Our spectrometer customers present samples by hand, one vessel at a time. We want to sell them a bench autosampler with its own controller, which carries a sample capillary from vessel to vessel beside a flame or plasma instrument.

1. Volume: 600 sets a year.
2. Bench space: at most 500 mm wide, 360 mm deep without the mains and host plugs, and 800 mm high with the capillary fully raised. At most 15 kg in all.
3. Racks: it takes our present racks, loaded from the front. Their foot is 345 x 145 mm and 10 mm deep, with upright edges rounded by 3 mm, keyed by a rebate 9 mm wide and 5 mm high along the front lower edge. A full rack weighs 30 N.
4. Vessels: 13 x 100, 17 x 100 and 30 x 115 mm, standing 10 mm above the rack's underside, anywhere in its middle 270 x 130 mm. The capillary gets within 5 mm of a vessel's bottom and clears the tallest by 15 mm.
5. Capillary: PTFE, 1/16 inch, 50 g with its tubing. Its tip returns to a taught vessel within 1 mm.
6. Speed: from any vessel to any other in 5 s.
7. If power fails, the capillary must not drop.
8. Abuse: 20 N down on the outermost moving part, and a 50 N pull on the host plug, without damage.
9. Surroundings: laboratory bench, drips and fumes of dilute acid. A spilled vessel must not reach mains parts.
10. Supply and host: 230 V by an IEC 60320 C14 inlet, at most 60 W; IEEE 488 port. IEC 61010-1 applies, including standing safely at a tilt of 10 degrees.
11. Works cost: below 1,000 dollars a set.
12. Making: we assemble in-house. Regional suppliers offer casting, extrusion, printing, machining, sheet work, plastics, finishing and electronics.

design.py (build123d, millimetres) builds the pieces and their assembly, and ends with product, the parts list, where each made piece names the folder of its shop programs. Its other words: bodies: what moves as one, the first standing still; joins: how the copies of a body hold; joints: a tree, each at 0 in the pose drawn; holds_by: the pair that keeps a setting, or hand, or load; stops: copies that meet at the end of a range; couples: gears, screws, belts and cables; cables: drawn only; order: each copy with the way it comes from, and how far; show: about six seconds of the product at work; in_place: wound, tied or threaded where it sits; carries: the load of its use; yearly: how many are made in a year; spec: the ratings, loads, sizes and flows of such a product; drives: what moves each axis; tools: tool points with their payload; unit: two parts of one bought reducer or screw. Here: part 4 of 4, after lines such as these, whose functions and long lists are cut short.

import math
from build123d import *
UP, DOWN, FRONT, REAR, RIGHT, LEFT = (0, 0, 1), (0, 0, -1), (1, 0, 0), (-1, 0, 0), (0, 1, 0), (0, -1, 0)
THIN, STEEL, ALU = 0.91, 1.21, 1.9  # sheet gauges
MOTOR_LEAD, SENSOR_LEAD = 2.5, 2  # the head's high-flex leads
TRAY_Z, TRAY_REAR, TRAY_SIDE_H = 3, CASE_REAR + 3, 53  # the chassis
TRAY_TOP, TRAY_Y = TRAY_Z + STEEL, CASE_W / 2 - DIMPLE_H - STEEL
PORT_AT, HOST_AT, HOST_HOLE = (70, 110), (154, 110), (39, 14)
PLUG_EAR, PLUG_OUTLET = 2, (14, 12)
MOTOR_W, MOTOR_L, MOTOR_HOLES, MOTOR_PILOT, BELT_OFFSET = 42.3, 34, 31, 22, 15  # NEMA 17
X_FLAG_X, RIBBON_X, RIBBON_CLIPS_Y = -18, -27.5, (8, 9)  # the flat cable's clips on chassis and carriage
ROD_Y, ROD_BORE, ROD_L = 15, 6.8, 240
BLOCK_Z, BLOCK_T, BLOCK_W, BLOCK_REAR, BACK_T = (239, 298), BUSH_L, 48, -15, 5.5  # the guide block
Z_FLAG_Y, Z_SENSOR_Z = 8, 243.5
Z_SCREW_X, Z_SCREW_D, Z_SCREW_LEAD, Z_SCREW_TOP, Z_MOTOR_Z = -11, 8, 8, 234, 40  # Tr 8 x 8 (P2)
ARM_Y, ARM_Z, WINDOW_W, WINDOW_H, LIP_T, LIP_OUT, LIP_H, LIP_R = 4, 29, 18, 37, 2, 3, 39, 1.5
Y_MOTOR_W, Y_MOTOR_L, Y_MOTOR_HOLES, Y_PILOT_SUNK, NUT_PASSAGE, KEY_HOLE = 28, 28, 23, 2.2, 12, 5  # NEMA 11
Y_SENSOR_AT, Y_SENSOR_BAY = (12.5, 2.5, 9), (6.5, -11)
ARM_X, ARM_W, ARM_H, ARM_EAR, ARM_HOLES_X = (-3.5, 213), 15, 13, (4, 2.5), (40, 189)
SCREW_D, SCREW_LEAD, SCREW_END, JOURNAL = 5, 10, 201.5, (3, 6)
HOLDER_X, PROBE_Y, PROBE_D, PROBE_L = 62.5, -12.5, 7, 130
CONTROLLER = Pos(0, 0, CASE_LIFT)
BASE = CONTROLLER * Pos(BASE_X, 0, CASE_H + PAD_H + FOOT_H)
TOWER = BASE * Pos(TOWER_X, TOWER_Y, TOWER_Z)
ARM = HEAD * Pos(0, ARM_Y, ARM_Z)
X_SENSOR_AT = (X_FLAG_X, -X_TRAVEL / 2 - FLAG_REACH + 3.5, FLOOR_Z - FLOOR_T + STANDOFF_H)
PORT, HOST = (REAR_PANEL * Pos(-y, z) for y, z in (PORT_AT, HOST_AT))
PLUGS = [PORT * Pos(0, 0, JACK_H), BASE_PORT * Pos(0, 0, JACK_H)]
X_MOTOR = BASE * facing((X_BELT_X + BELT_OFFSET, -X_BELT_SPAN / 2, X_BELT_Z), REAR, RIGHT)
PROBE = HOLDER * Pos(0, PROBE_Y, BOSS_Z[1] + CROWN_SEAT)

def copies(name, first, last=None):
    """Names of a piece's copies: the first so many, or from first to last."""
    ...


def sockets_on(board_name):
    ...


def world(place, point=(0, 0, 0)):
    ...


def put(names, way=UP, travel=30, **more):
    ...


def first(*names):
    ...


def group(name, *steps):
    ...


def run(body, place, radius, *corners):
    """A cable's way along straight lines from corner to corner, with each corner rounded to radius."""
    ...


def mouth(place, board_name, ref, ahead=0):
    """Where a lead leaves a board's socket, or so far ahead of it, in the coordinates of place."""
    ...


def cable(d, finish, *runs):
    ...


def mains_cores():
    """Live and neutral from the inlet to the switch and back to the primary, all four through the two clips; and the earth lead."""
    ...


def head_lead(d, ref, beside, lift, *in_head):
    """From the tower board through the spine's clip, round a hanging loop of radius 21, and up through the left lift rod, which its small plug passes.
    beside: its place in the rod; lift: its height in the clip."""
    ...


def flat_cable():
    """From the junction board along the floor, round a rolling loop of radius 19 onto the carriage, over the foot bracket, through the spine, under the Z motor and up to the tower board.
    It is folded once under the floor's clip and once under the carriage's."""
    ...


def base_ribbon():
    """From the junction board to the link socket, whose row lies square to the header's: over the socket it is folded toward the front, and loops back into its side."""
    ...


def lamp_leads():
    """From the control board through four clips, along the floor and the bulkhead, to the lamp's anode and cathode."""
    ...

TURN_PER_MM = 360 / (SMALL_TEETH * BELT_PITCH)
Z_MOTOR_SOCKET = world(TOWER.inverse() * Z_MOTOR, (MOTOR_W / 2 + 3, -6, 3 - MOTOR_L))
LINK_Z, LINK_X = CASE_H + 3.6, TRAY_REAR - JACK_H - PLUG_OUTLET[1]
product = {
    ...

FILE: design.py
    "couples": [
        {"follows": "x motor", "drive": "x", "ratio": TURN_PER_MM, "between": ["Small pulley-1", "Belt clamp-1"], "belt": "X belt-1"},
        {"follows": "x idler", "drive": "x motor", "between": ["Idler-1", "Small pulley-1"], "belt": "X belt-1"},
        {"follows": "z motor", "drive": "z", "ratio": 360 / Z_SCREW_LEAD, "between": ["Z rotor-1", "Z nut-1"], "unit": True},
        {"follows": "y motor", "drive": "y", "ratio": 360 / SCREW_LEAD, "between": ["Lead screw-1", "Lead nut-1"], "unit": True},
    ],
    # X: 0.16 Nm running, 0.26 holding, 40 mm a turn; the eight teeth on the pulley and in the clamp bear 43 N.
    # Y: 0.03 Nm on a lead of 10, 60% efficient. Nothing preloads the holder: its slot drags by 1.5 N at most, nut and end bush by 2, which leaves a reserve of 3.
    # Z, at 0.45 A: 0.04 Nm running, 0.11 holding, on a lead of 8, 70% efficient. Without power the head's 6 N turn the screw with 5 mN m (8 with no friction at all),
    # against 12 of the motor's detent, so that it stays where it is.
    "drives": [
        {"joint": "x", "by": ["X motor-1", "X rotor-1"], "rated": 25, "peak": 40, "speed": 150, "brake": False},
        {"joint": "z", "by": ["Z motor-1", "Z rotor-1"], "rated": 20, "peak": 60, "speed": 150, "brake": False},
        {"joint": "y", "by": ["Y motor-1", "Lead screw-1"], "rated": 11, "peak": 17, "speed": 120, "brake": False},
    ],
    "tools": [{"on": "Probe guide-1", "at": world(PROBE, (0, 0, -PROBE_L)), "payload_kg": 0.05}],
    # Mains, 230 V 0.3 A: fused inlet, two-pole switch (the only stop: it cuts every drive), transformer; the chassis is earthed on its own stud,
    # and the cover through the bare seats of its four screws. Boots cover the tabs of inlet, switch and primary, and a tie on each neck is the cores' second fixing.
    # The mains cores, 0.75 mm2, are each sleeved over their insulation, and run in two screwed clips on the left flange; the lamp's leads are clipped apart from them.
    # The sampler carries low voltage only.
    # 24 V 1.5 A (20 loaded, 26 idle on high mains): transformer, 16 V, then fuse, bridge and reservoir on the supply board; it feeds the three chopper drivers on the control board.
    # 5 V 0.5 A: converter U7 on the control board; it feeds the processor, the IEEE 488 controller and transceivers, the lamp and the home sensors.
    # X motor, 1 A: driver U4, ribbon, link cable, junction board J2.  X sensor: junction board J3, back the same way to the processor.
    # Z motor, 0.45 A: driver U6, link cable, rolling flat cable, tower board J2.  Z sensor: tower board J3.
    # Y motor, 0.6 A: driver U5, link cable, rolling flat cable, tower board J4, loop, left lift rod.  Y sensor: tower board J5, the same way.
    # No axis has a switched brake or an encoder: the steppers run open loop from their home sensors.
    # The tower's cable is flat flexible cable for continuous rolling, 14 ways of 0.7 x 0.05 at a pitch of 1. The head's leads are fine-stranded AWG 28 in PUR.
    # Its contacts lie on one side at both ends, and it is folded twice: way 1 of the junction board's J4 is pad 14 of the tower board's J1.
    # Each fixed ribbon joins pin 1 of its header to contact 1 of its panel socket, with no twist.
    # The tower's cable and the fixed ribbons of d 0.9 (AWG 26, 24 or 26 ways) are drawn by their thickness alone
    "cables": [
        *mains_cores(),
        cable(3, "yellow plastic", run("frame", CONTROLLER, 10, (-45, -103, TRAY_TOP + 76), (-45, -103, 95), (-72, -84, 95), mouth(CONTROLLER, "supply", "J1", 13.5), mouth(CONTROLLER, "supply", "J1"))),
        cable(3.5, "red plastic", run("frame", CONTROLLER, 12, mouth(CONTROLLER, "supply", "J2"), mouth(CONTROLLER, "control", "J1"))),
        *lamp_leads(),
        *[cable(0.9, "grey plastic", run("frame", CONTROLLER, 6, mouth(CONTROLLER, "control", ref), mouth(CONTROLLER, "control", ref, 14), (-115.5, y, z), (TRAY_REAR + STEEL + 12, y, z))) for ref, (y, z) in (("J2", PORT_AT), ("J3", HOST_AT))],
        cable(6, "grey rubber", run("frame", CONTROLLER, 19, (LINK_X, PORT_AT[0], PORT_AT[1] + PLUG_OUTLET[0]), (LINK_X - 4, PORT_AT[0], LINK_Z + 2), (-90, PORT_AT[0], LINK_Z), (-20, PORT_AT[0], LINK_Z),
                                    world(CONTROLLER.inverse() * PLUGS[1], (0, 40, PLUG_OUTLET[1])), world(CONTROLLER.inverse() * PLUGS[1], (0, *PLUG_OUTLET)))),
        base_ribbon(),
        cable(3, "black plastic", run("frame", BASE, 15, mouth(BASE, "junction", "J2"), mouth(BASE, "junction", "J2", 30), world(BASE.inverse() * X_MOTOR, (55, 0, 3 - MOTOR_L)), world(BASE.inverse() * X_MOTOR, (MOTOR_W / 2 + 5, 0, 3 - MOTOR_L)))),
        cable(2.2, "grey plastic", run("frame", BASE, 10, mouth(BASE, "junction", "J3"), mouth(BASE, "junction", "J3", 20), (20, -80, 11), (X_FLAG_X, -120, 11), (X_FLAG_X, -150, 18.5), (X_FLAG_X, X_SENSOR_AT[1] + 3, 18.5))),
        flat_cable(),
        cable(3, "black plastic", run("tower", TOWER, 9, mouth(TOWER, "tower", "J2"), mouth(TOWER, "tower", "J2", 90), (-37.5, 12.5, 60), (-37.5, 12.5, 35), (-37.5, 25, 22), (Z_MOTOR_SOCKET[0], 25, Z_MOTOR_SOCKET[2]), Z_MOTOR_SOCKET)),
        cable(2.2, "grey plastic", run("tower", TOWER, 7.5, mouth(TOWER, "tower", "J3"), mouth(TOWER, "tower", "J3", 32), (BLOCK_REAR - 1.8, Z_FLAG_Y, 262), (BLOCK_REAR - 1.8, Z_FLAG_Y, Z_SENSOR_Z + 3))),
        head_lead(MOTOR_LEAD, "J4", -1, 2.65, (0, -ROD_Y - 1, ARM_Z), (-12, -26, ARM_Z), (-34, -26, ARM_Z), (-34, ARM_Y - Y_MOTOR_W / 2 - 5, ARM_Z)),
        head_lead(SENSOR_LEAD, "J5", 1.25, 4.9, (0, 1.25 - ROD_Y, 36), (12.5, -27, 36), (12.5, -27, 17.5), (12.5, Y_SENSOR_AT[1] - 4.1, 17.5)),
    ],
    "order": [
        first("Controller chassis-1"),
        put(copies("Clinch nut M4", 4)), put(copies("Clinch nut M4", 5, 8), DOWN, 10), put(copies("Clinch nut M4", 9, 10), RIGHT), put(copies("Clinch nut M4", 11, 12), LEFT),
        put(copies("Clinch nut M3", 2), FRONT), put([*copies("Standoff", 8), "Earth stud-1"], DOWN, 15), put(copies("Standoff", 13, 14), LEFT, 15),
        *[{"put": copies("Clinch nut M3", n, n + 1), "path": [[0, inward, 0], [ahead, 0, 0], [0, 0, 150]]} for n, inward, ahead in ((17, 15, 30), (19, 15, -30), (21, -15, 30), (23, -15, -30))],
        put(copies("Wall screw", 4), LEFT), put(copies("Wall screw", 5, 8), RIGHT),
        put(copies("Lead clip", 2, 3)), put(copies("Lead clip", 4, 6), REAR),
        put(copies("Controller foot", 4), DOWN), put(copies("Controller foot screw", 4), DOWN),
        put("Earth tag-1"), put("Lock washer-1"), put("Earth nut-1"),
        put("Transformer-1", UP, 200), put(copies("Transformer screw", 4), UP, 200), put("Transformer boot-1", LEFT, 25),
        put("Mains inlet-1", REAR, 60), put(copies("Inlet screw", 2), REAR), put("Inlet boot-1", FRONT),
        put(["Link socket-1", "Host socket-1"], FRONT), put([*copies("Jack post", 2), *copies("Lock stud", 2)], REAR),
        group("supply", first("Supply board-1"), put(sockets_on("supply"))),
        group("control", first("Control board-1"), put(sockets_on("control"))),
        put("@supply", UP, 200), put("@control", UP, 200), put(copies("Board screw", 8), UP, 200),
        group("bezel", first("Bezel-1"), put(["Front panel-1", "Name plate-1"], FRONT), put("Lamp-1", REAR), put(["Mains switch-1", "Rocker-1"], FRONT, 40), put("Switch boot-1", REAR)),
        put("@bezel", FRONT, 50), put(copies("Bezel screw", 6), REAR),
        {"put": copies("Cable tie", 3), "in_place": "tied"}, put(copies("Mains clip", 2), RIGHT), put(copies("Mains clip screw", 2), RIGHT),
        put("Controller cover-1", REAR, 300), put(copies("Cover screw", 2), LEFT), put(copies("Cover screw", 3, 4), RIGHT),

        group("carriage", first("Carriage-1"), put("Bush-1", LEFT), put(copies("Bush", 2, 3), RIGHT), put([*copies("Dowel", 2), "Flat cable clip-2"]), put("Flag-1", DOWN), put(copies("Flag screw", 2), DOWN),
              put(copies("X shaft", 2), RIGHT, 420), put("Buffer ring-1", LEFT), put("Buffer ring-2", RIGHT), put("Shaft support-1", LEFT), put("Shaft support-2", RIGHT),
              put(copies("Shaft screw", 2), LEFT), put(copies("Shaft screw", 3, 4), RIGHT)),
        group("junction", first("Junction board-1"), put(sockets_on("junction"))),

        group("chassis", first("Base chassis-1"), put([*copies("Clinch nut M4", 13, 16), *copies("Standoff", 9, 12), *copies("Sensor standoff", 2)], DOWN, 15),
              put(["Home sensor-1", "Flat cable clip-1", "Link socket-2"]), put(copies("Sensor screw", 2)), put(copies("Jack post", 3, 4), DOWN),
              put("@junction"), put(copies("Board screw", 9, 12)), put("@carriage", UP, 60), put(copies("Deck post", 4), UP, 60), put(copies("Chassis screw", 8), DOWN)),
        group("x drive", first("Motor bracket-1"), put(["X motor-1", "X rotor-1"], FRONT), put(copies("X motor screw", 4), REAR), put("Small pulley-1", REAR), put("Pulley screw-1", RIGHT, 10)),
        group("x idler", first("Idler bracket-1"), put("Idler post-1", REAR), put("Post screw-1", FRONT), put("Idler-1", REAR), put("E-clip-1", UP, 12)),

        group("bracket", first("Foot bracket-1"), put(copies("Dowel", 3, 4), REAR), put("Flat cable clip-3")),
        group("guide", first("Guide block-1"), put(copies("Bush", 4, 5), DOWN), put(copies("Bush", 6, 7)), put(copies("Dowel", 7, 8), FRONT), put("Home sensor-2", REAR), put(copies("Sensor screw", 3, 4), REAR)),
        group("lift", first("Yoke-1"), put(copies("Lift rod", 2)), put("Rod screw-1", LEFT), put("Rod screw-2", RIGHT), put(copies("Buffer ring", 3, 4), UP, 250),
              put("Flag-2", REAR), put(copies("Flag screw", 3, 4), REAR)),
        group("z drive", first("Drive block-1"), put(copies("Dowel", 5, 6), FRONT), put(["Z motor-1", "Z rotor-1", "Z nut-1"], DOWN, 220), put(copies("Z motor screw", 4)), put("Flat cable clip-4", REAR)),
        group("tower board", first("Tower board-1"), put(sockets_on("tower"), REAR)),
        *[group(name, first(f"Cross strap-{k}"), put(copies("Clinch nut M3", n, n + 1), FRONT, 30), put(copies("Clinch nut M3", n + 2, n + 3), RIGHT, 5), put(copies("Clinch nut M3", n + 4, n + 5), LEFT, 5))
          for name, k, n in (("lower strap", 1, 5), ("upper strap", 2, 11))],
        group("tower", first("Spine-1"), put(copies("Clinch nut M3", 3, 4), REAR, 60), put("Lead clip-1", RIGHT, 10),
              put("@bracket", FRONT), put(copies("Spine screw", 4), REAR, 60),
              put("@guide", REAR, 60), put(copies("Guide screw", 4), FRONT),
              {"put": ["@lift"], "path": [[0, 0, -380]]},
              put("@z drive", REAR, 60), put(copies("Drive screw", 2), FRONT), put("Drive screw-3", LEFT), put("Drive screw-4", RIGHT), {"put": copies("Z nut screw", 2), "path": [[0, 0, 34], [-60, 0, 0]]},
              put("@lower strap", REAR), put("@upper strap", REAR), put(copies("Strap screw", 4), LEFT), put(copies("Strap screw", 5, 8), RIGHT),
              put("@tower board", REAR), put(copies("Board screw", 13, 14), REAR)),
        group("head", first("Head frame-1"), put("Head plate-1", DOWN), put(copies("Head plate screw", 4), DOWN), put("Home sensor-3", UP, 50), put(copies("Sensor screw", 5, 6), UP, 50),
              put(copies("Dowel", 9, 10), RIGHT), put("Arm-1", LEFT, 50), put("Arm screw-1", LEFT, 40), put("Probe holder-1", LEFT),
              put(["Y motor-1", "Lead screw-1", "Lead nut-1", "Nut coil-1"], REAR, 260), put(copies("Y motor screw", 4), FRONT),
              put("End bush-1", FRONT), put("E-clip-2", LEFT, 15),
              {"put": ["Y flag-1"], "path": [[0, 0, -2], [15, 0, 0], [0, 0, -30]]}, put("Y flag screw-1", DOWN)),
        group("probe", first("Probe guide-1"), put("Grip ring-1"), put("Guide cap-1")),

        group("sampler", first("Base housing-1"), put("Name plate-2", FRONT), put("@chassis", UP, 70), put(copies("Anchor plate", 4), DOWN), put(copies("Foot", 4), DOWN), put(copies("Foot screw", 4), UP, 60), put(copies("Foot pad", 4), DOWN),
              put("@x drive", UP, 60), put("@x idler", UP, 60), {"put": ["X belt-1"], "in_place": "wound"}, put(copies("Bracket screw", 4), UP, 60),  # the endless belt is slipped over its pulleys
              put("Belt clamp-1", RIGHT), put(copies("Clamp screw", 2)),
              put("@tower", UP, 80), put(copies("Tower screw", 4)),
              put("End plate-1", LEFT), put("End plate-2", RIGHT), put(copies("Snap rivet", 2), LEFT), put(copies("Snap rivet", 3, 4), RIGHT),
              put("Deck-1"), put(copies("Deck screw", 4)), put(copies("Deck cap", 4)),
              {"put": ["Front cover-1"], "path": [[3.5, 0, 0], [0, 0, 80], [220, 0, 0]]}, put(copies("Front cover screw", 2), FRONT),
              put(copies("Buffer ring", 5, 6)), put("@head"), put("Rod screw-3", LEFT), put("Rod screw-4", RIGHT),
              # with the tower open behind, the head's leads go down the left rod, the motor's plug first, into the clip and onto the board; the slit grommets close round them
              put("Grommet-2", UP, 40), {"put": ["Grommet-1"], "path": [[0, 0, -15], [-60, 0, 0]]}, put("Rear cover-1", REAR, 60), put(copies("Rear cover screw", 4), REAR),
              put("Head cover-1", UP, 60), put(copies("Head cover screw", 2), REAR), put("@probe", UP, 140),
              put("Link plug-2", DOWN), put(copies("Plug screw", 3, 4), DOWN)),
        put("@sampler", UP, 40), put(copies("Anchor screw", 4)), put("Link plug-1", REAR), put(copies("Plug screw", 2), REAR),
    ],
    "show": [
        {"move": {"z": 95}, "seconds": 0.8},
        {"move": {"x": -170, "y": 20}, "seconds": 1.2},
        {"move": {"z": -40}, "seconds": 1},
        {"move": {"z": 95}, "seconds": 1},
        {"move": {"x": 100, "y": 120}, "seconds": 1.8},
        {"move": {"z": -40}, "seconds": 1},
    ],
    "carries": [{"on": ["Deck-1"], "newtons": 30}],
    "spec": {
        "grams": 13100,
        "size": [330, 450, 622],
        "volts": 230, "watts": 60,
        "loads": [{"on": "Arm-1", "newtons": 20, "way": DOWN, "at": world(ARM, (ARM_X[1] - 5, 0, ARM_H / 2))},  # a knock on the arm's tip
                  {"on": "Host socket-1", "newtons": 50, "way": REAR, "at": world(HOST)}],  # a plug is pulled
    },
}
